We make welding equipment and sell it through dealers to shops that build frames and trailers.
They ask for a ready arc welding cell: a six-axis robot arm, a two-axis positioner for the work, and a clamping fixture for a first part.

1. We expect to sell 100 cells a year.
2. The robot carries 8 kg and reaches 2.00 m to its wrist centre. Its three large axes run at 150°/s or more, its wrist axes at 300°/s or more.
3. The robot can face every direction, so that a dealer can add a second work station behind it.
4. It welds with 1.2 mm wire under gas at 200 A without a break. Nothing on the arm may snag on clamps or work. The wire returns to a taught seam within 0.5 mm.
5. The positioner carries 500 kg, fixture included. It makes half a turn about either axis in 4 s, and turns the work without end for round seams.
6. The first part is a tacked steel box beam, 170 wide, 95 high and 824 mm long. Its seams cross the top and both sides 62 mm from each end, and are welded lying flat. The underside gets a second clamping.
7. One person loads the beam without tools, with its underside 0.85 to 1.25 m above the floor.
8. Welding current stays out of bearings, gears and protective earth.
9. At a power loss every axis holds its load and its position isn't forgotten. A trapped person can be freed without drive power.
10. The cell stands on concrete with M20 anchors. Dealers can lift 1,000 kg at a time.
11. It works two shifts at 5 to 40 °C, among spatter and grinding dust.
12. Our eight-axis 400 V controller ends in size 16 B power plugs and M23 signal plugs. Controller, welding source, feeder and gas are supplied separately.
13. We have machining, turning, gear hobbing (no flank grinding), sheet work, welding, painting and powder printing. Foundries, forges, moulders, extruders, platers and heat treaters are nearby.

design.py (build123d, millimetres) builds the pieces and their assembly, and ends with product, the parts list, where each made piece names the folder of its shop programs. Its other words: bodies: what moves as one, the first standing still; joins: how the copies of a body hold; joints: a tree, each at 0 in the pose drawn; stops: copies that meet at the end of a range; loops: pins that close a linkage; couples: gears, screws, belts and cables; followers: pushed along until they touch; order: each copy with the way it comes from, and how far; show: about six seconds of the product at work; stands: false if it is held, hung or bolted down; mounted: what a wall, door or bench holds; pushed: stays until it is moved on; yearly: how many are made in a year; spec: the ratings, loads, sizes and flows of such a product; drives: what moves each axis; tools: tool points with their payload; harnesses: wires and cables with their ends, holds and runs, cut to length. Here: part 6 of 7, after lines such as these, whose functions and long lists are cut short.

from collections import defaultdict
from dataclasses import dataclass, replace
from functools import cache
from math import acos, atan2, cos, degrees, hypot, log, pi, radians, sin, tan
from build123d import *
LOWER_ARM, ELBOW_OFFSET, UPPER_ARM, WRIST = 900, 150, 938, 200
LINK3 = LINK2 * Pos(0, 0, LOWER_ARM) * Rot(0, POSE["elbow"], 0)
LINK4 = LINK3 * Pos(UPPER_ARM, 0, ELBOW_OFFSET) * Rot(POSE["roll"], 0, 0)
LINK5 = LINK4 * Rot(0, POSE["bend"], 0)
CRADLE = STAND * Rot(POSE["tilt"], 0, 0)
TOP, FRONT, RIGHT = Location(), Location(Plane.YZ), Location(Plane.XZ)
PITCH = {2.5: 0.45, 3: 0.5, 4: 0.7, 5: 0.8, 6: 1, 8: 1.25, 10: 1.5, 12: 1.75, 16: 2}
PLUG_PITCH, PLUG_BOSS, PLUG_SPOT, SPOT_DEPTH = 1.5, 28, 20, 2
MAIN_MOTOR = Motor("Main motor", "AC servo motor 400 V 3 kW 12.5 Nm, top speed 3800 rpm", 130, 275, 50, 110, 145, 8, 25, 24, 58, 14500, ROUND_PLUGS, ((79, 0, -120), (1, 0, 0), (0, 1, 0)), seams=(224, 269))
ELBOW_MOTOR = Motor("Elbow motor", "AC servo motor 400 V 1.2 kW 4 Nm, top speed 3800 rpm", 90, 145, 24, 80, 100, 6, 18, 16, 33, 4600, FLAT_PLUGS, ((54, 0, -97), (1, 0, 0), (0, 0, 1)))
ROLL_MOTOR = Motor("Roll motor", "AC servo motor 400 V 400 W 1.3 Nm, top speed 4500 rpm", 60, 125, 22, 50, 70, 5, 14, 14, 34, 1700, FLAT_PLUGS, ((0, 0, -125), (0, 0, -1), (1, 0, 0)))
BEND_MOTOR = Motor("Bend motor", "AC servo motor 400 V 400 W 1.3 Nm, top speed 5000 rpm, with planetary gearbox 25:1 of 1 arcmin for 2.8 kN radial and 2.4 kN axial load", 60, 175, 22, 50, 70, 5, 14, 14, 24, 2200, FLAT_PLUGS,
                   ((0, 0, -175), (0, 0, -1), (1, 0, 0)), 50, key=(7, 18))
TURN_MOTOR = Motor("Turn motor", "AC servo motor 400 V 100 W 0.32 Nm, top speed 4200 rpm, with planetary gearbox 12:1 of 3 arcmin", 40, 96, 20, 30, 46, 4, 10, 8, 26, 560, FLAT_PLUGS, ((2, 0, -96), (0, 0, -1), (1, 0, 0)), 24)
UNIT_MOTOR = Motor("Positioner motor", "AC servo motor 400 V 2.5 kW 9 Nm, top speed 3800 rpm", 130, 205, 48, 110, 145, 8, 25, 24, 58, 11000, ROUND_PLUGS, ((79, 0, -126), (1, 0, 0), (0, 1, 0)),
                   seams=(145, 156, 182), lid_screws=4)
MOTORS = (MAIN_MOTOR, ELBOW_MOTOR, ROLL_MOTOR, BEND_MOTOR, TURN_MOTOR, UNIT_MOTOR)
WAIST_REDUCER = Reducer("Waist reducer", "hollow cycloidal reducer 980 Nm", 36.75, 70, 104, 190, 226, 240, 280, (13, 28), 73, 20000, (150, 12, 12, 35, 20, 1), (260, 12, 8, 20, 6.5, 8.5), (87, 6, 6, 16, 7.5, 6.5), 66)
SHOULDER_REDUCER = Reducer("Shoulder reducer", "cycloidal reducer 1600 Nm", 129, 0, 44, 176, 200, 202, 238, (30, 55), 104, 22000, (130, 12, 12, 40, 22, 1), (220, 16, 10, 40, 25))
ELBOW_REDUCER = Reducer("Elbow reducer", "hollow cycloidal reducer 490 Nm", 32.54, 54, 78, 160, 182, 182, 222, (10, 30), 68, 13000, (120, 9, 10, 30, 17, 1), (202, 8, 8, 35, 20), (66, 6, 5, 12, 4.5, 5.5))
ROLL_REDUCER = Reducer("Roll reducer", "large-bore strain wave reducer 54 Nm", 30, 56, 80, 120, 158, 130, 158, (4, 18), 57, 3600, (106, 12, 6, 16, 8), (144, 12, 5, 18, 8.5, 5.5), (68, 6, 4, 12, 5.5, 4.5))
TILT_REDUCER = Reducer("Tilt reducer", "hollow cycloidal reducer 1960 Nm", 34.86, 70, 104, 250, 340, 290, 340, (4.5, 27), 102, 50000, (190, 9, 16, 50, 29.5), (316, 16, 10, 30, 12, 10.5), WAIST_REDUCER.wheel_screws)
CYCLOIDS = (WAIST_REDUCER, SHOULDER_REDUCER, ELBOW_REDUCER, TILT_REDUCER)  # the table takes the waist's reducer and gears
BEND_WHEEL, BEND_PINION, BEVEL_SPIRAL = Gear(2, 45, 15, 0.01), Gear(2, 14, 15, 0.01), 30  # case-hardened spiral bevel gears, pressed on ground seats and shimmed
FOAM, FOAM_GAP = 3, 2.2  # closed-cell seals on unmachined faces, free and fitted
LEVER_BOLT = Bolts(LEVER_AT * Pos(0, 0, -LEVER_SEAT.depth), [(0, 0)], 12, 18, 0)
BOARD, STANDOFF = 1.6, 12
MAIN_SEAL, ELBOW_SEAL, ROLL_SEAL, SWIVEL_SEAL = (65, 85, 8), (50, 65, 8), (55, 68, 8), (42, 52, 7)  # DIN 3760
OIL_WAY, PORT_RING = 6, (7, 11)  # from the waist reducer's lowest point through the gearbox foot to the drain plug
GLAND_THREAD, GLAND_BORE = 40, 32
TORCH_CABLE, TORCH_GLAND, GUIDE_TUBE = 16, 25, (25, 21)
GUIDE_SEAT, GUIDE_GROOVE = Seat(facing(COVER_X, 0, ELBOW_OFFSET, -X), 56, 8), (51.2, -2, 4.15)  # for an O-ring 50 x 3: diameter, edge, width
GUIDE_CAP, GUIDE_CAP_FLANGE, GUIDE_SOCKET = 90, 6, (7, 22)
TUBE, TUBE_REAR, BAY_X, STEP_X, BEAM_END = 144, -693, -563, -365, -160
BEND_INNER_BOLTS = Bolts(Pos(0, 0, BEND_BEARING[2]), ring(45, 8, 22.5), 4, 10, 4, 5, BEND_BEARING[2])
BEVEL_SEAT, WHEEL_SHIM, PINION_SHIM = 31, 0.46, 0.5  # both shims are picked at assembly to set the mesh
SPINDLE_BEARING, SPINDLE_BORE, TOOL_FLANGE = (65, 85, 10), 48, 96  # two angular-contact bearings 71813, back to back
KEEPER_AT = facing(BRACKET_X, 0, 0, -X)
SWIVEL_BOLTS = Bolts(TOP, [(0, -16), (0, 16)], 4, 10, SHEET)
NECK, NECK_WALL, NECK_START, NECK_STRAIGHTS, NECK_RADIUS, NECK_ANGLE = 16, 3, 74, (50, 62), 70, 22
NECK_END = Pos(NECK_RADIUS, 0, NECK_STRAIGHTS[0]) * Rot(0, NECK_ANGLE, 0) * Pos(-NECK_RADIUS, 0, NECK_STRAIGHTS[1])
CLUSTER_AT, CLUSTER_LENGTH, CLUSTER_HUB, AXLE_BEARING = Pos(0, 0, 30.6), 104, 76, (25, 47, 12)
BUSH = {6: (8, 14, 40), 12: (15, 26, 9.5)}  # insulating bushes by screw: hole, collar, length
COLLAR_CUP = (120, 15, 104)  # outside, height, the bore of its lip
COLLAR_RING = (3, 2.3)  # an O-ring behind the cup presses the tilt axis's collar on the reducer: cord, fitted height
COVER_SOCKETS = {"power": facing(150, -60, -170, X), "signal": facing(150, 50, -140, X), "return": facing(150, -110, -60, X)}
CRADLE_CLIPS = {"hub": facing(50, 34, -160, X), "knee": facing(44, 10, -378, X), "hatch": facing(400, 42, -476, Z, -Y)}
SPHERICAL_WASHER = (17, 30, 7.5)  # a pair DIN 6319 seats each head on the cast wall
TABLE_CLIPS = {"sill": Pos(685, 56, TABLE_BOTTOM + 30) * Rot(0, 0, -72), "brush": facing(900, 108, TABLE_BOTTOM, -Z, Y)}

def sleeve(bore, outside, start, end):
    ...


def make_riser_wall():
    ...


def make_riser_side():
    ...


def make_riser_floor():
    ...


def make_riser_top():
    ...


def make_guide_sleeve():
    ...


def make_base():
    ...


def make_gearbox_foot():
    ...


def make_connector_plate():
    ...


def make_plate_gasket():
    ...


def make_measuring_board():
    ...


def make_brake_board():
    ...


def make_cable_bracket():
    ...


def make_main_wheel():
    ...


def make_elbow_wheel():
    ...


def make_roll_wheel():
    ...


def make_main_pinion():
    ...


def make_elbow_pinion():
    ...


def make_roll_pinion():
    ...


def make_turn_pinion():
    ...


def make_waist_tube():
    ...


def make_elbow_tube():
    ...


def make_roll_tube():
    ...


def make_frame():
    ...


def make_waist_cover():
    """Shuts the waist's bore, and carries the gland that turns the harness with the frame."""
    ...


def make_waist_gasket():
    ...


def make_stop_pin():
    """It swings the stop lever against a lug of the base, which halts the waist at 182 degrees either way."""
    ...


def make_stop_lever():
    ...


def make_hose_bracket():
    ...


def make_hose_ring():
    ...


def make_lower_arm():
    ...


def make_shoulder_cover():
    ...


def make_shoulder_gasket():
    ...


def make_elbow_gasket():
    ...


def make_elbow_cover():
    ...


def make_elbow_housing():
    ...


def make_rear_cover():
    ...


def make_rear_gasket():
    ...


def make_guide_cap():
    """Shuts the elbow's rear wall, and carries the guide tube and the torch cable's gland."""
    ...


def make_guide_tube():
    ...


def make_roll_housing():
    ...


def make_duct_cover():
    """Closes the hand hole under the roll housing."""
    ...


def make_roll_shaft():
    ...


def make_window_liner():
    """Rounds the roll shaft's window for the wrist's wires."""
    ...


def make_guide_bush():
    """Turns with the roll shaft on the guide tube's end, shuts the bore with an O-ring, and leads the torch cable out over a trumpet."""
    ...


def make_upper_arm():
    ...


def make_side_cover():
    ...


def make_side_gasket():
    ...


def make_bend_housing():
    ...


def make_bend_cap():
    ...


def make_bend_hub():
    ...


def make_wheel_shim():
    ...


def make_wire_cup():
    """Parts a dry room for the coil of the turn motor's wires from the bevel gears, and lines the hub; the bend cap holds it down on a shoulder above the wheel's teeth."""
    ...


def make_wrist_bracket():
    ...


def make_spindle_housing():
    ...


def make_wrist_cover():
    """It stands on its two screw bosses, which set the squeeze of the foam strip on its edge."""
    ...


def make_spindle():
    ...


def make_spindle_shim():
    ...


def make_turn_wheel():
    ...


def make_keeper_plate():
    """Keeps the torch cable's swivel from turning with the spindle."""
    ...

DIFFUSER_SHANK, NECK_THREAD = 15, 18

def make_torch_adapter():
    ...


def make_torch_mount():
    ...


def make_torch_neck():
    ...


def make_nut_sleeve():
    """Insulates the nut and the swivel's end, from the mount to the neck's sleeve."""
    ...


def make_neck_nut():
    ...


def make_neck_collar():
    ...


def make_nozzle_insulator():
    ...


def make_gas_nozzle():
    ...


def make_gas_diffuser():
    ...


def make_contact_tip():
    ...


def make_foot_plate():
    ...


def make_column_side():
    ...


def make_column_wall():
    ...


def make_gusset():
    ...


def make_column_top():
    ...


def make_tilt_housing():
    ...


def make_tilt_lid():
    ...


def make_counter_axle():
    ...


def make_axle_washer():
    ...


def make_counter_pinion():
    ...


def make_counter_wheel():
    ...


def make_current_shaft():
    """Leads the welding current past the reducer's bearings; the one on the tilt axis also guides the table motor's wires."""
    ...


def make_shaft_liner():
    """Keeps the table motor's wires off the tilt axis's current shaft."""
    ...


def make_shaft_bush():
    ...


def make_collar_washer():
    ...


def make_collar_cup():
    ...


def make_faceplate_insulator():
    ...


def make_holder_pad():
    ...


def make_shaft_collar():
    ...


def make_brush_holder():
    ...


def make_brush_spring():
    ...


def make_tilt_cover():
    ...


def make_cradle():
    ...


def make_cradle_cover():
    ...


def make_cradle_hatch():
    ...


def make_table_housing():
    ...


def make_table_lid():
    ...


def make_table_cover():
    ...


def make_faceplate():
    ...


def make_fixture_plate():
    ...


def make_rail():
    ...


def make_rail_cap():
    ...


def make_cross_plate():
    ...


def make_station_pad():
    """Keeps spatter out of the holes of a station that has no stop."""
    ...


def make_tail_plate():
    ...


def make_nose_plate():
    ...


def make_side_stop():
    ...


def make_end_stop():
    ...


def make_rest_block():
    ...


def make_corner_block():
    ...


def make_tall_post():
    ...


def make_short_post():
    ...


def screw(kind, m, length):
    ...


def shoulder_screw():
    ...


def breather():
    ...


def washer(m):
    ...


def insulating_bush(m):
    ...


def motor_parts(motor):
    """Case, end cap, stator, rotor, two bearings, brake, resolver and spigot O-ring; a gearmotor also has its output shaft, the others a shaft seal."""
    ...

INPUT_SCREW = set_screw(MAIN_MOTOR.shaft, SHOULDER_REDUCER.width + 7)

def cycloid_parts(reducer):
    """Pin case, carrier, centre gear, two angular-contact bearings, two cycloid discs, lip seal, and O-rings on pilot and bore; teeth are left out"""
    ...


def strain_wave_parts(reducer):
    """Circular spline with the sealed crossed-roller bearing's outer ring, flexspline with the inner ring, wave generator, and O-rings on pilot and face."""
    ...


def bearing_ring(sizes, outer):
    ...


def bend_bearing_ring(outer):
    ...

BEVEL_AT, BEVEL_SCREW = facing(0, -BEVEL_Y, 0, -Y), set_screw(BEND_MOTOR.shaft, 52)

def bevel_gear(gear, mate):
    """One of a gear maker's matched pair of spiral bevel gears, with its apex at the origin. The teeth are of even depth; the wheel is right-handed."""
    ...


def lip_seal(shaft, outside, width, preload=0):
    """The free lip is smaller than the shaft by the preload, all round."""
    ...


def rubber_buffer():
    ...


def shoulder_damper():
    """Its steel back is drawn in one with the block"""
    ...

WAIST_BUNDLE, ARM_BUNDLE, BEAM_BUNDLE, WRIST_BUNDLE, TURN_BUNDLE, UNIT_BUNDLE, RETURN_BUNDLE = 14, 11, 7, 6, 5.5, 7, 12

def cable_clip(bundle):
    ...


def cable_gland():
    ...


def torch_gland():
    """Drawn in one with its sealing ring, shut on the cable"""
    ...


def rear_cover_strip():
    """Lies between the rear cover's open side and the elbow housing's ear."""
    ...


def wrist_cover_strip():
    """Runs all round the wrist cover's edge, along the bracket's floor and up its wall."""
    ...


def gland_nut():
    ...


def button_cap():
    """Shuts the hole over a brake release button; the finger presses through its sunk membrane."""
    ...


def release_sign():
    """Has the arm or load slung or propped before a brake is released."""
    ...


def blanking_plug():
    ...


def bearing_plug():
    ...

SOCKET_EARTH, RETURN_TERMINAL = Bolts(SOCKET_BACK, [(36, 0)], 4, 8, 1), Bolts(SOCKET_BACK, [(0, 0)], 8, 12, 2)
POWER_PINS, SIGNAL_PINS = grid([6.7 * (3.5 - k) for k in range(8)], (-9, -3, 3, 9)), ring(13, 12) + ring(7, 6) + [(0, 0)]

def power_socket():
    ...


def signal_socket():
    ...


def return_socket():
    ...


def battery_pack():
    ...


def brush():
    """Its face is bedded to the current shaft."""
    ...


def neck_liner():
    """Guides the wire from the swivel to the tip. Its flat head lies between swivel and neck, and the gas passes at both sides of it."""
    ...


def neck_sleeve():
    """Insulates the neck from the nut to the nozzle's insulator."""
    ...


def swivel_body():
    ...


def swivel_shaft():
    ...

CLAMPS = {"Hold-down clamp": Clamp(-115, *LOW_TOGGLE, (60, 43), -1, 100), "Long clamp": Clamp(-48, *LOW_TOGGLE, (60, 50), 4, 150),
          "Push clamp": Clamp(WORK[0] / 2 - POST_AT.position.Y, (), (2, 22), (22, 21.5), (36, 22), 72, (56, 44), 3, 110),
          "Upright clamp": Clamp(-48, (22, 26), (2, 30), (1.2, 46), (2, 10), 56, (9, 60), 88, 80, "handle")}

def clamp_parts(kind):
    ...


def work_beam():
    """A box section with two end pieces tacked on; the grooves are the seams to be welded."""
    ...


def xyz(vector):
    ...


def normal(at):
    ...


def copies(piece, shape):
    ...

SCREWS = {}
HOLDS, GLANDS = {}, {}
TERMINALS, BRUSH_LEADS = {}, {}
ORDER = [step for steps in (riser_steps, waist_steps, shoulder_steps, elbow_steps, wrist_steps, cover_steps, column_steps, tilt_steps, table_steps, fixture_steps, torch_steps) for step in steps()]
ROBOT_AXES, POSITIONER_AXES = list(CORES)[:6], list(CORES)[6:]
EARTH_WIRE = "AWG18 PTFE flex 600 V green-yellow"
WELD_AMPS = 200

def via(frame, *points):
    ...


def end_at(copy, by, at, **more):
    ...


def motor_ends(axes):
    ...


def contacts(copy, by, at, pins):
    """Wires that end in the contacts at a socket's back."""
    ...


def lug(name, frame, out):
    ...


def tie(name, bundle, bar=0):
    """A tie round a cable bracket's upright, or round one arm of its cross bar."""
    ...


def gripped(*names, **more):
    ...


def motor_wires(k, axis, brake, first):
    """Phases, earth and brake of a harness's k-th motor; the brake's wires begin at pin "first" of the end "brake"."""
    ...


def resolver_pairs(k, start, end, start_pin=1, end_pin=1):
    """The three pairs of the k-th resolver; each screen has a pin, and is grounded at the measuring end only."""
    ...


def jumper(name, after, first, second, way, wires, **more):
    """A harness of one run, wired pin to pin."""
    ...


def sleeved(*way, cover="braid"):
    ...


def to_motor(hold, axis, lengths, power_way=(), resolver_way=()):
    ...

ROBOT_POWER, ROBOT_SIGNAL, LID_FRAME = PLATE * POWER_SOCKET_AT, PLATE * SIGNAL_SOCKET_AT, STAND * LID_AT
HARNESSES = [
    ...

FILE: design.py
    {"name": "Positioner", "after": HOLDS["table"][0],
     "ends": {"power": contacts("Power socket-2", "ferrule", LID_FRAME * COVER_SOCKETS["power"], POWER_PINS[4:20]),
              "signal": contacts("Signal socket-2", "solder", LID_FRAME * COVER_SOCKETS["signal"], SIGNAL_PINS[:18]), "cradle earth": lug("cradle earth", CRADLE, (1, 0, 1)), **motor_ends(POSITIONER_AXES)},
     "holds": {"lid tie": tie("lid", UNIT_BUNDLE, 1), "cradle tie": tie("cradle", UNIT_BUNDLE, -1), "table tie": tie("table", UNIT_BUNDLE, -1), **gripped("cover"),
               "fork": {"at": via(LID_FRAME, (30, 0, -150))[0], "along": xyz(Plane(LID_FRAME).x_dir)}},
     "runs": [["power", 140, "fork"], ["signal", 130, "fork"], sleeved("fork", 245, *via(LID_FRAME, (-10, -40, -140), (60, -105, -125)), "cover hold"),
              *to_motor("cover hold", "tilt", (160, 155), via(LID_FRAME, (160, -250, -138)), via(LID_FRAME, (148, -250, -112))),
              sleeved("fork", 260, *via(LID_FRAME, (-50, 30, -120), (-60, 68, -55)), "lid tie", cover="sleeve"),
              sleeved("lid tie", 575, *via(LID_FRAME, (45, 55, -55), (20, 10, -85), (0, 0, -20), (0, 0, 250)), *via(CRADLE, (50, 0, -10)), "cradle tie", cover="sleeve"),
              sleeved("cradle tie", 915, *via(CRADLE, (80, 0, -300), (250, 0, -440)), "table tie", cover="sleeve"), ["cradle tie", 120, "cradle earth"],
              *to_motor("table tie", "table", (310, 270), via(CRADLE, (700, 30, -445), (725, 100, -455), (775, 125, -490), (800, 160, -525)),
                        via(CRADLE, (700, 30, -452), (725, 95, -462), (760, 125, -490), (785, 145, -510)))],
     "wires": [wire for k, axis in enumerate(POSITIONER_AXES) for wire in motor_wires(k, axis, "power", 2 * k + 13)] + [["PE", "power.9", "cradle earth.1", EARTH_WIRE]],
     "cables": [pair for k, axis in enumerate(POSITIONER_AXES) for pair in resolver_pairs(k, "signal", f"{axis} resolver", 9 * k + 1)]},
    {"name": "Table return", "after": HOLDS["brush"][0],
     "ends": {"a": end_at(*BRUSH_LEADS["table"], after="@table collector"), "b": lug("shaft", CRADLE, (1, 1, 0))},
     "holds": gripped(*TABLE_CLIPS, *CRADLE_CLIPS),
     "runs": [["a", 103, *via(CRADLE, (942, 108, -518)), "brush hold"],
              sleeved("brush hold", 245, *via(CRADLE, (850, 116, -498), (800, 98, -472), (745, 70, -464)), "sill hold", 300, *via(CRADLE, (600, 26, -460)), "hatch hold",
                      405, *via(CRADLE, (160, 26, -466), (80, 26, -432)), "knee hold", 218, "hub hold", cover="sleeve"),
              ["hub hold", 220, *via(CRADLE, (66, 48, -90)), "b"]],
     "wires": [["WORK", "a.1", "b.1", "50 mm2 silicone black", WELD_AMPS]]},
    jumper("Tilt return", "@table collector", end_at(*BRUSH_LEADS["tilt"]), lug("return", LID_FRAME, (-1, 1, 0)),
           [390, *via(LID_FRAME, (-110, -6, -21), (-126, -45, -30), (-70, -85, -45), (50, -70, -60))], [("WORK", "50 mm2 silicone black", WELD_AMPS)]),
    {"name": "Torch cable",
     "ends": {"feeder": {"by": "open", "body": "elbow", "at": via(LINK3, (-20, 0, ELBOW_OFFSET))[0], "out": xyz(normal(LINK3 * FRONT))},
              "swivel": end_at("Swivel body-1", "fitting", LINK5 * KEEPER_AT * Pos(0, 0, 22))},
     "holds": gripped("torch"),
     "runs": [["feeder", 24, "torch hold", 1044, *via(LINK4, (-700, 0, 0), (BAY_X, 0, 0), (-200, 0, 60), (-20, 0, 30)), "swivel"]],
     "cables": [{"kind": "grey torsion robot cable for welding current, gas and wire", "d": TORCH_CABLE, "from": "feeder", "to": "swivel"}]},
]
# ---------------------------------------------------------------- list of pieces

ORANGE, GREY, WHITE, DARK, STEEL = "#f87a2c paint", "#c8c8c8 paint", "#ececec paint", "#555555 paint", "#d8d4cc paint"
MADE = [
    ("mild steel S235", WHITE, "Riser wall, Riser side, Riser floor, Riser top"),
    ("mild steel S235", DARK, "Foot plate, Column side, Column wall, Gusset, Column top"),
    ("mild steel S235", ORANGE, "Connector plate, Hose bracket, Shoulder cover, Elbow cover, Tilt lid, Cradle cover, Cradle hatch, Table lid"),
    ("mild steel S235", "zinc steel", "Cable bracket, Keeper plate, Rest block"),  # the rests stay unpainted: the welding current leaves the work by them and their screws
    ("mild steel S235", "blackened steel", "Faceplate"),
    ("structural steel S355", "zinc steel", "Stop lever"),
    ("steel DC01", "steel", "Wheel shim"),
    ("mild steel S235", STEEL, "Fixture plate, Rail, Rail cap, Cross plate, Tail plate, Nose plate, Tall post, Short post"),  # the faces that bolt together are masked and stay bare for the weld return
    ("mild steel S235", "#5b5bb0 paint", "Corner block"),
    ("ductile iron", ORANGE, "Base, Gearbox foot, Frame, Lower arm, Tilt housing, Cradle, Table housing"),
    ("ductile iron", STEEL, "Side stop, End stop"),
    ("aluminium A356", ORANGE, "Elbow housing, Rear cover, Roll housing, Wrist bracket, Spindle housing, Tilt cover, Table cover"),
    ("aluminium A356", GREY, "Upper arm, Side cover, Bend housing"),
    ("aluminium 6061-T6", GREY, "Bend cap, Hose ring"),
    ("aluminium 6061-T6", "aluminium", "Torch adapter"),
    # No machine grinds flanks, so the spur gears are of steel that is quenched and tempered as sold (30 HRC), and are finish-hobbed last
    ("alloy steel 42CrMo4", "steel", "Main wheel, Elbow wheel, Roll wheel, Turn wheel, Counter wheel, Main pinion, Elbow pinion, Roll pinion, Turn pinion, Counter pinion"),
    ("alloy steel 42CrMo4", "steel", "Roll shaft, Bend hub, Spindle, Counter axle"),
    ("steel C45", "zinc steel", "Guide sleeve, Stop pin, Axle washer"),
    ("steel C45", "steel", "Waist tube, Elbow tube, Roll tube, Current shaft"),
    ("PA12", "black plastic", "Duct cover"),
    ("PA12", "#f87a2c plastic", "Wrist cover"),
    ("phenolic laminate", "black plastic", "Torch mount, Shaft bush, Nut sleeve, Collar washer, Collar cup, Faceplate insulator, Holder pad, Shaft liner"),
    ("brass C360", "brass", "Neck nut, Neck collar, Gas diffuser, Shaft collar, Brush holder"),
    ("copper", "chrome", "Torch neck, Gas nozzle"),
    ("copper", "copper", "Contact tip"),
    ("spring steel", "steel", "Brush spring"),
    ("rubber NBR", "black rubber", "Plate gasket, Shoulder gasket, Elbow gasket"),
    ("FR4", "green plastic", "Measuring board, Brake board"),
    ("PTFE", "black plastic", "Nozzle insulator"),
    ("phenolic laminate", "black plastic", "Guide tube"),
    ("PA12", "black plastic", "Guide bush, Window liner, Wire cup"),
    ("aluminium 6061-T6", ORANGE, "Guide cap"),
    ("rubber NBR", "black rubber", "Rear gasket, Side gasket"),
    ("foam", "black rubber", "Waist gasket"),
    ("mild steel S235", ORANGE, "Waist cover"),
    ("mild steel S235", STEEL, "Station pad"),
    ("steel DC01", "steel", "Spindle shim"),
]


def thread(d, pitch, at, start, end, male=False):
    return {"male": male, "d": d, "pitch": pitch, "from": xyz((at * Pos(0, 0, start)).position), "to": xyz((at * Pos(0, 0, end)).position)}


def tapped(bolts):
    return [thread(bolts.m, PITCH[bolts.m], at, 0, -bolts.thread) for at in bolts.places]


def bought(name, grams, finish="steel", material="steel", **more):
    return {"bought": name, "grams": round(grams, 1), "finish": finish, "material": material, **more}


RUBBER = ("black rubber", "rubber NBR")
PIECES = {name: {"folder": name.lower().replace(" ", "_"), "material": material, "finish": finish} for material, finish, names in MADE for name in names.split(", ")}
for name, more in {
    "Neck nut": {"threads": [thread(24, 1.5, TOP, 81, 94)]}, "Torch neck": {"threads": [thread(12, PITCH[12], NECK_END, 0, -NECK_THREAD), thread(NECK, 1, NECK_END, 0, -18, True)]},
    "Nozzle insulator": {"threads": [thread(NECK, 1, TOP, 0, -16), thread(22, 1.5, TOP, 0, -19, True)]}, "Gas nozzle": {"threads": [thread(22, 1.5, TOP, -18, 1)]},
    "Gas diffuser": {"threads": [thread(12, PITCH[12], TOP, 0, -DIFFUSER_SHANK, True), thread(6, PITCH[6], TOP, 32, 22)]}, "Contact tip": {"threads": [thread(6, PITCH[6], TOP, 32, 24, True)]},
    "Guide cap": {"threads": [thread(TORCH_GLAND, 1.5, TOP, GUIDE_CAP_FLANGE, -5)]},
}.items():
    PIECES[name] |= more
for name, (kind, m, length) in SCREWS.items():
    PIECES[name] = bought("screw plug DIN 908 M12 x 1.5 with sealing ring", 12, threads=[thread(m, PLUG_PITCH, TOP, 0, -length, True)]) if kind == "plug" else {"bought": f"{kind} M{m}x{length}"}
for motor in MOTORS:
    unit = f"{motor.rating}, with {'' if motor.gearbox else 'shaft oil seal, '}resolver and 24 V spring brake"
    paint = ORANGE if motor.across > 100 else "black paint"
    shares = {"case": (0.33, paint, "aluminium"), "cap": (0.07, paint, "aluminium"), "stator": (0.27, "copper"), "rotor": (0.16,), "bearing": (0.01,),
              "brake": (0.13, "blackened steel"), "resolver": (0.02, "brass"), "O-ring": (0.0001, *RUBBER)}
    if motor.gearbox:
        shares |= {"stator": (0.17, "copper"), "rotor": (0.1,), "bearing": (0.005,), "output": (0.17,)}
    else:
        shares["seal"] = (0.0004, "black rubber", "rubber FKM")
    PIECES |= {f"{motor.name} {part}": bought(unit, share * motor.grams, *look) for part, (share, *look) in shares.items()}
for reducer in (*CYCLOIDS, ROLL_REDUCER):
    unit = f"{reducer.rating}, {reducer.ratio}:1"
    shares = {"case": (0.37, ORANGE), "output": (0.36,), "input": (0.08,), "bearing": (0.025,), "disc": (0.069, "blackened steel"), "seal": (0.002, *RUBBER), "O-ring": (0.0002, *RUBBER)}
    shares |= {"face-ring": (0.00005, *RUBBER)} if reducer.bore else {"input": (0.026,), "disc": (0.096, "blackened steel")}
    shares |= {"port-ring": (0.00001, *RUBBER)} if reducer.drain else {}
    shares = shares if reducer in CYCLOIDS else {"case": (0.35, GREY), "output": (0.42,), "input": (0.229,), "O-ring": (0.0006, *RUBBER), "face-ring": (0.0004, *RUBBER)}
    PIECES |= {f"{reducer.name} {part}": bought(unit, share * reducer.grams, *look) for part, (share, *look) in shares.items()}
    PIECES[f"{reducer.name} output"]["threads"] = tapped(reducer.output_bolts)
    PIECES[f"{reducer.name} input"]["threads"] = tapped(reducer.wheel_bolts.on(reducer.wheel_at) if reducer.bore else INPUT_SCREW)
for kind, clamp in CLAMPS.items():
    unit = f"toggle {kind.lower()} 2.5 kN"
    PIECES |= {f"{kind} {part}": bought(unit, grams, "zinc steel") for part, grams in (("base", 115), ("arm", 70 - 1.3 * clamp.reach if clamp.pivot else 65), ("link", 9), ("handle", 95))}
    PIECES[f"{kind} grip"] = bought(unit, 25, "#d01010 plastic", "PVC")
for piece, unit, grams in (("Bend bearing", "sealed crossed-roller bearing RU66 35 x 95 x 15 with mounting holes", 620), ("Spindle bearing", "sealed angular-contact ball bearing 71813, 25 degrees, 65 x 85 x 10", 130),
                           ("Axle bearing", "ball bearing 6005 25 x 47 x 12", 80)):
    PIECES |= {f"{piece} outer": bought(unit, 0.65 * grams), f"{piece} inner": bought(unit, 0.35 * grams)}
PIECES["Bend bearing inner"]["threads"] = tapped(BEND_INNER_BOLTS)
SWIVEL = "rotary joint for welding current, gas and wire, 350 A"
BEVEL = f"case-hardened and ground spiral bevel gear of a matched pair, 60 HRC, module {BEND_WHEEL.module}, spiral angle {BEVEL_SPIRAL} degrees"
PIECES |= {
    "Bevel wheel": bought(f"{BEVEL}, {BEND_WHEEL.teeth} teeth, right hand, bore H5", 390, material="case-hardening steel 16MnCr5"),
    "Bevel pinion": bought(f"{BEVEL}, {BEND_PINION.teeth} teeth, left hand", 85, material="case-hardening steel 16MnCr5", threads=tapped(BEVEL_SCREW)),
    "Pinion shim": bought(f"shim ring DIN 988 7 x 13 x {PINION_SHIM}", 0.4),
    "Roll seal": bought("radial shaft seal 55 x 68 x 8", 15, "black rubber", "rubber FKM"), "Swivel seal": bought("radial shaft seal 42 x 52 x 7", 9, *RUBBER),
    "Breather": bought("breather plug M12 x 1.5 with relief valve", 30, "brass", "brass", threads=[thread(12, PLUG_PITCH, TOP, 0, -12, True)]),
    "Shoulder screw": bought("shoulder screw ISO 7379 16 x 25, M12", 88, "blackened steel", threads=[thread(12, PITCH[12], TOP, 0, -LEVER_BOLT.length, True)]),
    "Spherical washer": bought("spherical washer with conical seat DIN 6319 C and D 17", 28),
    **{f"Washer M{m}": {"bought": f"ISO7089 M{m}"} for m in BUSH}, "Washer M16": bought("hardened washer ISO 7092 16, 300 HV", 7.6, "zinc steel"),
    **{f"Insulating bush M{m}": bought(f"insulating bush with collar for M{m}, laminate", 2, "black plastic", "phenolic laminate") for m in BUSH},
    "Main seal": bought("radial shaft seal 65 x 85 x 8", 25, "black rubber", "rubber FKM"), "Elbow seal": bought("radial shaft seal 50 x 65 x 8", 15, "black rubber", "rubber FKM"),
    "Buffer": bought("polyurethane buffer 56 x 35 with steel bush", 120, "black rubber", "TPU"),
    "Shoulder damper": bought("polyurethane stop block 80 x 50 x 30 on a steel back", 220, "black rubber", "TPU"),
    "Return clip": bought(f"rubber-lined cable clip {RETURN_BUNDLE}", 9, "zinc steel"),
    "Waist insert": bought(f"slit sealing insert {GLAND_BORE} x {WAIST_BUNDLE} for a gland M40", 11, *RUBBER),
    "Torch gland": bought("cable gland M25 x 1.5 with sealing ring", 16, "black plastic", "PA6", threads=[thread(TORCH_GLAND, 1.5, TOP, 0, -8, True)]),
    **{name: bought(f"O-ring {size}", grams, *RUBBER) for name, size, grams in (("Cap O-ring", "50 x 3", 1.4), ("Bush O-ring", "24 x 3", 0.7), ("Collar O-ring", "114 x 3", 3.1))},
    **{f"{name} strip": bought(f"self-adhesive closed-cell EPDM foam strip {FOAM} thick", 1, "black rubber", "foam") for name in ("Roll shaft", "Rear cover", "Wrist cover")},
    **{f"Dowel {size}": {"bought": f"ISO2338 {size}"} for size in ("3x8", "5x16", "8x20", "10x24")}, "Standoff": {"bought": f"STANDOFF M3x{STANDOFF}"},
    "Arm clip": bought(f"rubber-lined cable clip {ARM_BUNDLE}", 9, "zinc steel"), "Beam clip": bought(f"rubber-lined cable clip {BEAM_BUNDLE}", 7, "zinc steel"),
    "Wrist clip": bought(f"rubber-lined cable clip {WRIST_BUNDLE}", 7, "zinc steel"),
    "Cable gland": bought("cable gland M40 x 1.5", 45, "black plastic", "PA6", threads=[thread(GLAND_THREAD, 1.5, TOP, 0, -8, True)]),
    "Gland nut": bought("lock nut M40 x 1.5", 20, "brass", "brass", threads=[thread(GLAND_THREAD, 1.5, TOP, 0, -4)]),
    "Gland insert": bought(f"slit sealing insert {GLAND_BORE} x {ARM_BUNDLE} for a gland M40", 12, *RUBBER),
    "Wire grommet": bought("split cable grommet 10", 1, *RUBBER), "Cover grommet": bought("split cable grommet 20", 3, *RUBBER),
    "Blanking plug": bought("rubber blanking plug 36", 9, "#f87a2c plastic", "rubber EPDM"), "Button cap": bought("rubber membrane cap 12", 0.5, *RUBBER),
    "Release sign": bought("self-adhesive engraved aluminium sign 90 x 46 x 1: sling or prop the arm or load before you release a brake", 11, "#f8c800 paint", "aluminium"),
    "Bearing plug": bought("rubber sealing plug for a bore of 8", 0.3, *RUBBER),
    "Power socket": bought("heavy-duty bulkhead socket size 16 B, 32 crimp contacts and PE, 500 V 16 A, insulating housing", 170, "black plastic", "PA6-GF30", threads=tapped(SOCKET_EARTH)),
    "Signal socket": bought("flange socket M23, 19 solder contacts", 40, "chrome", "brass"),
    "Return socket": bought("insulated welding current socket 500 A", 110, "black plastic", "brass", threads=tapped(RETURN_TERMINAL)),
    "Battery pack": bought("primary lithium battery pack 3.6 V with fuse and lead", 45, "blue plastic", "ABS"),
    "Swivel body": bought(SWIVEL, 380, "black plastic", "PA6-GF30", threads=tapped(SWIVEL_BOLTS)),
    "Swivel shaft": bought(SWIVEL, 560, "chrome", "brass", threads=[thread(24, 1.5, TOP, 80, 92, True)]),
    "Swivel O-ring": bought(SWIVEL, 0.2, "black rubber", "rubber FKM"), "Neck sleeve": bought("silicone-coated glass insulating sleeve 16 x 2", 11, "#e8e8e8 plastic", "silicone"),
    "Work beam": bought("tacked box beam 170 x 95 x 3, the customer's work", 9600, STEEL, prop=True),
    "Brush": bought("copper-graphite brush 30 x 26 with 50 mm2 lead, 250 A", 105, "copper", "copper"),
    "Neck liner": bought("steel spiral neck liner 4 x 1.5 for wire of 1.2", 12, "steel", "spring steel"),
}

if __name__ == "__main__":
    assembly = Compound(children=[
        *copies("Riser floor", make_riser_floor()),  # Riser floor
        *copies("Riser side", make_riser_side()),  # Riser side
        *copies("Riser wall", make_riser_wall()),  # Riser wall
        *copies("Riser top", make_riser_top()),  # Riser top
        *copies("Guide sleeve", make_guide_sleeve()),  # Guide sleeve
        *copies("Base", make_base()),  # Base
        *copies("Cable bracket", make_cable_bracket()),  # Cable bracket
        *copies("Waist reducer case", cycloid_parts(WAIST_REDUCER)["case"]),  # Waist reducer case
        *copies("Waist reducer output", cycloid_parts(WAIST_REDUCER)["output"]),  # Waist reducer output
        *copies("Waist reducer bearing", cycloid_parts(WAIST_REDUCER)["bearing"]),  # Waist reducer bearing
        *copies("Waist reducer disc", cycloid_parts(WAIST_REDUCER)["disc"]),  # Waist reducer disc
        *copies("Waist reducer seal", cycloid_parts(WAIST_REDUCER)["seal"]),  # Waist reducer seal
        *copies("Waist reducer O-ring", cycloid_parts(WAIST_REDUCER)["O-ring"]),  # Waist reducer O-ring
        *copies("Waist reducer face-ring", cycloid_parts(WAIST_REDUCER)["face-ring"]),  # Waist reducer face-ring
        *copies("Waist reducer input", cycloid_parts(WAIST_REDUCER)["input"]),  # Waist reducer input
        *copies("Frame", make_frame()),  # Frame
        *copies("Main seal", lip_seal(*MAIN_SEAL)),  # Main seal
        *copies("Main wheel", make_main_wheel()),  # Main wheel
        *copies("Waist tube", make_waist_tube()),  # Waist tube
        *copies("Gearbox foot", make_gearbox_foot()),  # Gearbox foot
        *copies("Dowel 10x24", sleeve(0, 10, 0, 24)),  # Dowel 10x24
        *copies("Stop pin", make_stop_pin()),  # Stop pin
        *copies("Stop lever", make_stop_lever()),  # Stop lever
        *copies("Shoulder screw", shoulder_screw()),  # Shoulder screw
        *copies("Main motor case", motor_parts(MAIN_MOTOR)["case"]),  # Main motor case
        *copies("Main motor cap", motor_parts(MAIN_MOTOR)["cap"]),  # Main motor cap
        *copies("Main motor stator", motor_parts(MAIN_MOTOR)["stator"]),  # Main motor stator
        *copies("Main motor brake", motor_parts(MAIN_MOTOR)["brake"]),  # Main motor brake
        *copies("Main motor resolver", motor_parts(MAIN_MOTOR)["resolver"]),  # Main motor resolver
        *copies("Main motor O-ring", motor_parts(MAIN_MOTOR)["O-ring"]),  # Main motor O-ring
        *copies("Main motor seal", motor_parts(MAIN_MOTOR)["seal"]),  # Main motor seal
        *copies("Main motor bearing", motor_parts(MAIN_MOTOR)["bearing"]),  # Main motor bearing
        *copies("Main motor rotor", motor_parts(MAIN_MOTOR)["rotor"]),  # Main motor rotor
        *copies("Main pinion", make_main_pinion()),  # Main pinion
        *copies("Arm clip", cable_clip(ARM_BUNDLE)),  # Arm clip
        *copies("Buffer", rubber_buffer()),  # Buffer
        *copies("Hose bracket", make_hose_bracket()),  # Hose bracket
        *copies("Hose ring", make_hose_ring()),  # Hose ring
        *copies("Blanking plug", blanking_plug()),  # Blanking plug
        *copies("Shoulder reducer case", cycloid_parts(SHOULDER_REDUCER)["case"]),  # Shoulder reducer case
        *copies("Shoulder reducer output", cycloid_parts(SHOULDER_REDUCER)["output"]),  # Shoulder reducer output
        *copies("Shoulder reducer bearing", cycloid_parts(SHOULDER_REDUCER)["bearing"]),  # Shoulder reducer bearing
        *copies("Shoulder reducer disc", cycloid_parts(SHOULDER_REDUCER)["disc"]),  # Shoulder reducer disc
        *copies("Shoulder reducer seal", cycloid_parts(SHOULDER_REDUCER)["seal"]),  # Shoulder reducer seal
        *copies("Shoulder reducer O-ring", cycloid_parts(SHOULDER_REDUCER)["O-ring"]),  # Shoulder reducer O-ring
        *copies("Shoulder reducer input", cycloid_parts(SHOULDER_REDUCER)["input"]),  # Shoulder reducer input
        *copies("Lower arm", make_lower_arm()),  # Lower arm
        *copies("Elbow reducer case", cycloid_parts(ELBOW_REDUCER)["case"]),  # Elbow reducer case
        *copies("Elbow reducer output", cycloid_parts(ELBOW_REDUCER)["output"]),  # Elbow reducer output
        *copies("Elbow reducer bearing", cycloid_parts(ELBOW_REDUCER)["bearing"]),  # Elbow reducer bearing
        *copies("Elbow reducer disc", cycloid_parts(ELBOW_REDUCER)["disc"]),  # Elbow reducer disc
        *copies("Elbow reducer seal", cycloid_parts(ELBOW_REDUCER)["seal"]),  # Elbow reducer seal
        *copies("Elbow reducer O-ring", cycloid_parts(ELBOW_REDUCER)["O-ring"]),  # Elbow reducer O-ring
        *copies("Elbow reducer face-ring", cycloid_parts(ELBOW_REDUCER)["face-ring"]),  # Elbow reducer face-ring
        *copies("Elbow reducer input", cycloid_parts(ELBOW_REDUCER)["input"]),  # Elbow reducer input
        *copies("Elbow housing", make_elbow_housing()),  # Elbow housing
        *copies("Elbow seal", lip_seal(*ELBOW_SEAL)),  # Elbow seal
        *copies("Elbow wheel", make_elbow_wheel()),  # Elbow wheel
        *copies("Elbow tube", make_elbow_tube()),  # Elbow tube
        *copies("Elbow motor case", motor_parts(ELBOW_MOTOR)["case"]),  # Elbow motor case
        *copies("Elbow motor cap", motor_parts(ELBOW_MOTOR)["cap"]),  # Elbow motor cap
        *copies("Elbow motor stator", motor_parts(ELBOW_MOTOR)["stator"]),  # Elbow motor stator
        *copies("Elbow motor brake", motor_parts(ELBOW_MOTOR)["brake"]),  # Elbow motor brake
        *copies("Elbow motor resolver", motor_parts(ELBOW_MOTOR)["resolver"]),  # Elbow motor resolver
        *copies("Elbow motor O-ring", motor_parts(ELBOW_MOTOR)["O-ring"]),  # Elbow motor O-ring
        *copies("Elbow motor seal", motor_parts(ELBOW_MOTOR)["seal"]),  # Elbow motor seal
        *copies("Elbow motor bearing", motor_parts(ELBOW_MOTOR)["bearing"]),  # Elbow motor bearing
        *copies("Elbow motor rotor", motor_parts(ELBOW_MOTOR)["rotor"]),  # Elbow motor rotor
        *copies("Elbow pinion", make_elbow_pinion()),  # Elbow pinion
        *copies("Roll reducer case", strain_wave_parts(ROLL_REDUCER)["case"]),  # Roll reducer case
        *copies("Roll reducer output", strain_wave_parts(ROLL_REDUCER)["output"]),  # Roll reducer output
        *copies("Roll reducer input", strain_wave_parts(ROLL_REDUCER)["input"]),  # Roll reducer input
        *copies("Roll reducer O-ring", strain_wave_parts(ROLL_REDUCER)["O-ring"]),  # Roll reducer O-ring
        *copies("Roll reducer face-ring", strain_wave_parts(ROLL_REDUCER)["face-ring"]),  # Roll reducer face-ring
        *copies("Roll housing", make_roll_housing()),  # Roll housing
        *copies("Roll tube", make_roll_tube()),  # Roll tube
        *copies("Roll wheel", make_roll_wheel()),  # Roll wheel
        *copies("Roll motor case", motor_parts(ROLL_MOTOR)["case"]),  # Roll motor case
        *copies("Roll motor cap", motor_parts(ROLL_MOTOR)["cap"]),  # Roll motor cap
        *copies("Roll motor stator", motor_parts(ROLL_MOTOR)["stator"]),  # Roll motor stator
        *copies("Roll motor brake", motor_parts(ROLL_MOTOR)["brake"]),  # Roll motor brake
        *copies("Roll motor resolver", motor_parts(ROLL_MOTOR)["resolver"]),  # Roll motor resolver
        *copies("Roll motor O-ring", motor_parts(ROLL_MOTOR)["O-ring"]),  # Roll motor O-ring
        *copies("Roll motor seal", motor_parts(ROLL_MOTOR)["seal"]),  # Roll motor seal
        *copies("Roll motor bearing", motor_parts(ROLL_MOTOR)["bearing"]),  # Roll motor bearing
        *copies("Roll motor rotor", motor_parts(ROLL_MOTOR)["rotor"]),  # Roll motor rotor
        *copies("Roll pinion", make_roll_pinion()),  # Roll pinion
        *copies("Dowel 5x16", sleeve(0, 5, 0, 16)),  # Dowel 5x16
        *copies("Roll shaft", make_roll_shaft()),  # Roll shaft
        *copies("Roll seal", lip_seal(*ROLL_SEAL)),  # Roll seal
        *copies("Upper arm", make_upper_arm()),  # Upper arm
        *copies("Beam clip", cable_clip(BEAM_BUNDLE)),  # Beam clip
        *copies("Wrist clip", cable_clip(WRIST_BUNDLE)),  # Wrist clip
        *copies("Spindle housing", make_spindle_housing()),  # Spindle housing
        *copies("Spindle bearing outer", bearing_ring(SPINDLE_BEARING, True)),  # Spindle bearing outer
        *copies("Spindle bearing inner", bearing_ring(SPINDLE_BEARING, False)),  # Spindle bearing inner
        *copies("Spindle", make_spindle()),  # Spindle
        *copies("Turn wheel", make_turn_wheel()),  # Turn wheel
        *copies("Bend bearing outer", bend_bearing_ring(True)),  # Bend bearing outer
        *copies("Bend bearing inner", bend_bearing_ring(False)),  # Bend bearing inner
        *copies("Bearing plug", bearing_plug()),  # Bearing plug
        *copies("Bend housing", make_bend_housing()),  # Bend housing
        *copies("Wire grommet", sleeve(TURN_BUNDLE, 10.6, -4, 4)),  # Wire grommet
        *copies("Bend hub", make_bend_hub()),  # Bend hub
        *copies("Wheel shim", make_wheel_shim()),  # Wheel shim
        *copies("Pinion shim", sleeve(7, 13, 0, PINION_SHIM)),  # Pinion shim
        *copies("Swivel seal", lip_seal(*SWIVEL_SEAL, 0.5)),  # Swivel seal
        *copies("Dowel 3x8", sleeve(0, 3, 0, 8)),  # Dowel 3x8
        *copies("Wrist bracket", make_wrist_bracket()),  # Wrist bracket
        *copies("Bevel wheel", bevel_gear(BEND_WHEEL, BEND_PINION)),  # Bevel wheel
        *copies("Bend motor case", motor_parts(BEND_MOTOR)["case"]),  # Bend motor case
        *copies("Bend motor cap", motor_parts(BEND_MOTOR)["cap"]),  # Bend motor cap
        *copies("Bend motor stator", motor_parts(BEND_MOTOR)["stator"]),  # Bend motor stator
        *copies("Bend motor brake", motor_parts(BEND_MOTOR)["brake"]),  # Bend motor brake
        *copies("Bend motor resolver", motor_parts(BEND_MOTOR)["resolver"]),  # Bend motor resolver
        *copies("Bend motor O-ring", motor_parts(BEND_MOTOR)["O-ring"]),  # Bend motor O-ring
        *copies("Bend motor bearing", motor_parts(BEND_MOTOR)["bearing"]),  # Bend motor bearing
        *copies("Bend motor rotor", motor_parts(BEND_MOTOR)["rotor"]),  # Bend motor rotor
        *copies("Bend motor output", motor_parts(BEND_MOTOR)["output"]),  # Bend motor output
        *copies("Bevel pinion", bevel_gear(BEND_PINION, BEND_WHEEL)),  # Bevel pinion
        *copies("Turn motor case", motor_parts(TURN_MOTOR)["case"]),  # Turn motor case
        *copies("Turn motor cap", motor_parts(TURN_MOTOR)["cap"]),  # Turn motor cap
        *copies("Turn motor stator", motor_parts(TURN_MOTOR)["stator"]),  # Turn motor stator
        *copies("Turn motor brake", motor_parts(TURN_MOTOR)["brake"]),  # Turn motor brake
        *copies("Turn motor resolver", motor_parts(TURN_MOTOR)["resolver"]),  # Turn motor resolver
        *copies("Turn motor O-ring", motor_parts(TURN_MOTOR)["O-ring"]),  # Turn motor O-ring
        *copies("Turn motor bearing", motor_parts(TURN_MOTOR)["bearing"]),  # Turn motor bearing
        *copies("Turn motor rotor", motor_parts(TURN_MOTOR)["rotor"]),  # Turn motor rotor
        *copies("Turn motor output", motor_parts(TURN_MOTOR)["output"]),  # Turn motor output
        *copies("Turn pinion", make_turn_pinion()),  # Turn pinion
        *copies("Standoff", sleeve(3, 4.2, 0, STANDOFF)),  # Standoff
        *copies("Button cap", button_cap()),  # Button cap
        *copies("Release sign", release_sign()),  # Release sign
        *copies("Connector plate", make_connector_plate()),  # Connector plate
        *copies("Measuring board", make_measuring_board()),  # Measuring board
        *copies("Brake board", make_brake_board()),  # Brake board
        *copies("Battery pack", battery_pack()),  # Battery pack
        *copies("Power socket", power_socket()),  # Power socket
        *copies("Signal socket", signal_socket()),  # Signal socket

        *copies("Shoulder cover", make_shoulder_cover()),  # Shoulder cover
        *copies("Cable gland", cable_gland()),  # Cable gland
        *copies("Gland nut", gland_nut()),  # Gland nut
        *copies("Gland insert", sleeve(ARM_BUNDLE, GLAND_BORE + 3, -7, 7)),  # Gland insert
        *copies("Plate gasket", make_plate_gasket()),  # Plate gasket
        *copies("Shoulder gasket", make_shoulder_gasket()),  # Shoulder gasket
        *copies("Elbow gasket", make_elbow_gasket()),  # Elbow gasket
        *copies("Elbow cover", make_elbow_cover()),  # Elbow cover
        *copies("Duct cover", make_duct_cover()),  # Duct cover
        *copies("Rear cover", make_rear_cover()),  # Rear cover
        *copies("Side cover", make_side_cover()),  # Side cover
        *copies("Bend cap", make_bend_cap()),  # Bend cap
        *copies("Wrist cover", make_wrist_cover()),  # Wrist cover
        *copies("Waist reducer port-ring", sleeve(*PORT_RING, -0.35, 1.6)),  # Waist reducer port-ring
        *copies("Waist cover", make_waist_cover()),  # Waist cover
        *copies("Waist gasket", make_waist_gasket()),  # Waist gasket
        *copies("Waist insert", sleeve(WAIST_BUNDLE, GLAND_BORE + 2, -7, 7)),  # Waist insert
        *copies("Shoulder damper", shoulder_damper()),  # Shoulder damper
        *copies("Guide cap", make_guide_cap()),  # Guide cap
        *copies("Guide tube", make_guide_tube()),  # Guide tube
        *copies("Guide bush", make_guide_bush()),  # Guide bush
        *copies("Cap O-ring", sleeve(GUIDE_GROOVE[0], GUIDE_GROOVE[0] + 6, -5.6, -2.6)),  # Cap O-ring
        *copies("Bush O-ring", sleeve(GUIDE_TUBE[0] - 1, GUIDE_TUBE[0] + 4.8, -1.2, 1.2)),  # Bush O-ring
        *copies("Torch gland", torch_gland()),  # Torch gland
        *copies("Window liner", make_window_liner()),  # Window liner
        *copies("Roll shaft strip", sleeve(ROLL_REDUCER.output, ROLL_REDUCER.output + 2 * FOAM, 1, 7)),  # Roll shaft strip
        *copies("Rear gasket", make_rear_gasket()),  # Rear gasket
        *copies("Rear cover strip", rear_cover_strip()),  # Rear cover strip
        *copies("Side gasket", make_side_gasket()),  # Side gasket
        *copies("Wrist cover strip", wrist_cover_strip()),  # Wrist cover strip
        *copies("Wire cup", make_wire_cup()),  # Wire cup
        *copies("Spindle shim", make_spindle_shim()),  # Spindle shim
        *copies("Foot plate", make_foot_plate()),  # Foot plate
        *copies("Column wall", make_column_wall()),  # Column wall
        *copies("Column side", make_column_side()),  # Column side
        *copies("Gusset", make_gusset()),  # Gusset
        *copies("Column top", make_column_top()),  # Column top
        *copies("Tilt reducer case", cycloid_parts(TILT_REDUCER)["case"]),  # Tilt reducer case
        *copies("Tilt reducer output", cycloid_parts(TILT_REDUCER)["output"]),  # Tilt reducer output
        *copies("Tilt reducer bearing", cycloid_parts(TILT_REDUCER)["bearing"]),  # Tilt reducer bearing
        *copies("Tilt reducer disc", cycloid_parts(TILT_REDUCER)["disc"]),  # Tilt reducer disc
        *copies("Tilt reducer seal", cycloid_parts(TILT_REDUCER)["seal"]),  # Tilt reducer seal
        *copies("Tilt reducer O-ring", cycloid_parts(TILT_REDUCER)["O-ring"]),  # Tilt reducer O-ring
        *copies("Tilt reducer face-ring", cycloid_parts(TILT_REDUCER)["face-ring"]),  # Tilt reducer face-ring
        *copies("Tilt reducer input", cycloid_parts(TILT_REDUCER)["input"]),  # Tilt reducer input
        *copies("Counter pinion", make_counter_pinion()),  # Counter pinion
        *copies("Axle bearing outer", bearing_ring(AXLE_BEARING, True)),  # Axle bearing outer
        *copies("Axle bearing inner", bearing_ring(AXLE_BEARING, False)),  # Axle bearing inner
        *copies("Counter wheel", make_counter_wheel()),  # Counter wheel
        *copies("Tilt lid", make_tilt_lid()),  # Tilt lid
        *copies("Counter axle", make_counter_axle()),  # Counter axle
        *copies("Axle washer", make_axle_washer()),  # Axle washer
        *copies("Tilt housing", make_tilt_housing()),  # Tilt housing
        *copies("Breather", breather()),  # Breather
        *copies("Positioner motor case", motor_parts(UNIT_MOTOR)["case"]),  # Positioner motor case
        *copies("Positioner motor cap", motor_parts(UNIT_MOTOR)["cap"]),  # Positioner motor cap
        *copies("Positioner motor stator", motor_parts(UNIT_MOTOR)["stator"]),  # Positioner motor stator
        *copies("Positioner motor brake", motor_parts(UNIT_MOTOR)["brake"]),  # Positioner motor brake
        *copies("Positioner motor resolver", motor_parts(UNIT_MOTOR)["resolver"]),  # Positioner motor resolver
        *copies("Positioner motor O-ring", motor_parts(UNIT_MOTOR)["O-ring"]),  # Positioner motor O-ring
        *copies("Positioner motor seal", motor_parts(UNIT_MOTOR)["seal"]),  # Positioner motor seal
        *copies("Positioner motor bearing", motor_parts(UNIT_MOTOR)["bearing"]),  # Positioner motor bearing
        *copies("Positioner motor rotor", motor_parts(UNIT_MOTOR)["rotor"]),  # Positioner motor rotor
        *copies("Current shaft", make_current_shaft()),  # Current shaft
        *copies("Shaft collar", make_shaft_collar()),  # Shaft collar
        *copies("Collar washer", make_collar_washer()),  # Collar washer
        *copies("Collar cup", make_collar_cup()),  # Collar cup
        *copies("Shaft liner", make_shaft_liner()),  # Shaft liner
        *copies("Faceplate insulator", make_faceplate_insulator()),  # Faceplate insulator
        *copies("Holder pad", make_holder_pad()),  # Holder pad
        *copies("Insulating bush M6", insulating_bush(6)),  # Insulating bush M6
        *copies("Insulating bush M12", insulating_bush(12)),  # Insulating bush M12
        *copies("Washer M6", washer(6)),  # Washer M6
        *copies("Washer M12", washer(12)),  # Washer M12
        *copies("Washer M16", washer(16)),  # Washer M16
        *copies("Shaft bush", make_shaft_bush()),  # Shaft bush
        *copies("Collar O-ring", sleeve(COLLAR_CUP[0] - 2 * COLLAR_RING[0], COLLAR_CUP[0], -COLLAR_CUP[1] - COLLAR_RING[0], -COLLAR_CUP[1])),  # Collar O-ring
        *copies("Return clip", cable_clip(RETURN_BUNDLE)),  # Return clip
        *copies("Brush holder", make_brush_holder()),  # Brush holder
        *copies("Brush spring", make_brush_spring()),  # Brush spring
        *copies("Brush", brush()),  # Brush
        *copies("Cradle", make_cradle()),  # Cradle
        *copies("Return socket", return_socket()),  # Return socket
        *copies("Tilt cover", make_tilt_cover()),  # Tilt cover
        *copies("Cover grommet", sleeve(UNIT_BUNDLE, 21.5, -8, 3)),  # Cover grommet
        *copies("Table housing", make_table_housing()),  # Table housing
        *copies("Table lid", make_table_lid()),  # Table lid
        *copies("Faceplate", make_faceplate()),  # Faceplate
        *copies("Table cover", make_table_cover()),  # Table cover
        *copies("Cradle cover", make_cradle_cover()),  # Cradle cover
        *copies("Cradle hatch", make_cradle_hatch()),  # Cradle hatch
        *copies("Spherical washer", sleeve(*SPHERICAL_WASHER[:2], 0, SPHERICAL_WASHER[2])),  # Spherical washer
        *copies("Dowel 8x20", sleeve(0, 8, 0, 20)),  # Dowel 8x20
        *copies("Fixture plate", make_fixture_plate()),  # Fixture plate
        *copies("Rail", make_rail()),  # Rail
        *copies("Rail cap", make_rail_cap()),  # Rail cap
        *copies("Cross plate", make_cross_plate()),  # Cross plate
        *copies("Station pad", make_station_pad()),  # Station pad
        *copies("Tail plate", make_tail_plate()),  # Tail plate
        *copies("End stop", make_end_stop()),  # End stop
        *copies("Nose plate", make_nose_plate()),  # Nose plate
        *copies("Corner block", make_corner_block()),  # Corner block
        *copies("Rest block", make_rest_block()),  # Rest block
        *copies("Side stop", make_side_stop()),  # Side stop
        *copies("Tall post", make_tall_post()),  # Tall post
        *copies("Short post", make_short_post()),  # Short post
        *copies("Work beam", work_beam()),  # Work beam
        *copies("Hold-down clamp base", clamp_parts("Hold-down clamp")["base"]),  # Hold-down clamp base
        *copies("Hold-down clamp arm", clamp_parts("Hold-down clamp")["arm"]),  # Hold-down clamp arm
        *copies("Hold-down clamp link", clamp_parts("Hold-down clamp")["link"]),  # Hold-down clamp link
        *copies("Hold-down clamp handle", clamp_parts("Hold-down clamp")["handle"]),  # Hold-down clamp handle
        *copies("Hold-down clamp grip", clamp_parts("Hold-down clamp")["grip"]),  # Hold-down clamp grip
        *copies("Push clamp base", clamp_parts("Push clamp")["base"]),  # Push clamp base
        *copies("Push clamp arm", clamp_parts("Push clamp")["arm"]),  # Push clamp arm
        *copies("Push clamp link", clamp_parts("Push clamp")["link"]),  # Push clamp link
        *copies("Push clamp handle", clamp_parts("Push clamp")["handle"]),  # Push clamp handle
        *copies("Push clamp grip", clamp_parts("Push clamp")["grip"]),  # Push clamp grip
        *copies("Long clamp base", clamp_parts("Long clamp")["base"]),  # Long clamp base
        *copies("Long clamp arm", clamp_parts("Long clamp")["arm"]),  # Long clamp arm
        *copies("Long clamp link", clamp_parts("Long clamp")["link"]),  # Long clamp link
        *copies("Long clamp handle", clamp_parts("Long clamp")["handle"]),  # Long clamp handle
        *copies("Long clamp grip", clamp_parts("Long clamp")["grip"]),  # Long clamp grip
        *copies("Upright clamp base", clamp_parts("Upright clamp")["base"]),  # Upright clamp base
        *copies("Upright clamp arm", clamp_parts("Upright clamp")["arm"]),  # Upright clamp arm
        *copies("Upright clamp link", clamp_parts("Upright clamp")["link"]),  # Upright clamp link
        *copies("Upright clamp handle", clamp_parts("Upright clamp")["handle"]),  # Upright clamp handle
        *copies("Upright clamp grip", clamp_parts("Upright clamp")["grip"]),  # Upright clamp grip
        *copies("Swivel body", swivel_body()),  # Swivel body
        *copies("Swivel shaft", swivel_shaft()),  # Swivel shaft
        *copies("Swivel O-ring", sleeve(NECK - 0.4, 19, 78.3, 80.1)),  # Swivel O-ring
        *copies("Torch neck", make_torch_neck()),  # Torch neck
        *copies("Neck nut", make_neck_nut()),  # Neck nut
        *copies("Nut sleeve", make_nut_sleeve()),  # Nut sleeve
        *copies("Neck sleeve", neck_sleeve()),  # Neck sleeve
        *copies("Neck collar", make_neck_collar()),  # Neck collar
        *copies("Neck liner", neck_liner()),  # Neck liner
        *copies("Nozzle insulator", make_nozzle_insulator()),  # Nozzle insulator
        *copies("Gas diffuser", make_gas_diffuser()),  # Gas diffuser
        *copies("Contact tip", make_contact_tip()),  # Contact tip
        *copies("Gas nozzle", make_gas_nozzle()),  # Gas nozzle
        *copies("Keeper plate", make_keeper_plate()),  # Keeper plate
        *copies("Torch adapter", make_torch_adapter()),  # Torch adapter
        *copies("Torch mount", make_torch_mount()),  # Torch mount
        *copies("Countersunk screw M4x12", screw("ISO10642", 4, 12)),  # Countersunk screw M4x12
        *copies("Countersunk screw M5x18", screw("ISO10642", 5, 18)),  # Countersunk screw M5x18
        *copies("Set screw M3x4", screw("ISO4026", 3, 4)),  # Set screw M3x4
        *copies("Set screw M4x6", screw("ISO4026", 4, 6)),  # Set screw M4x6
        *copies("Set screw M4x8", screw("ISO4026", 4, 8)),  # Set screw M4x8
        *copies("Set screw M6x10", screw("ISO4026", 6, 10)),  # Set screw M6x10
        *copies("Set screw M6x12", screw("ISO4026", 6, 12)),  # Set screw M6x12
        *copies("Screw M2.5x6", screw("ISO4762", 2.5, 6)),  # Screw M2.5x6
        *copies("Screw M3x6", screw("ISO4762", 3, 6)),  # Screw M3x6
        *copies("Screw M4x8", screw("ISO4762", 4, 8)),  # Screw M4x8
        *copies("Screw M4x10", screw("ISO4762", 4, 10)),  # Screw M4x10
        *copies("Screw M4x12", screw("ISO4762", 4, 12)),  # Screw M4x12
        *copies("Screw M4x18", screw("ISO4762", 4, 18)),  # Screw M4x18
        *copies("Screw M4x40", screw("ISO4762", 4, 40)),  # Screw M4x40
        *copies("Screw M5x10", screw("ISO4762", 5, 10)),  # Screw M5x10
        *copies("Screw M5x12", screw("ISO4762", 5, 12)),  # Screw M5x12
        *copies("Screw M5x14", screw("ISO4762", 5, 14)),  # Screw M5x14
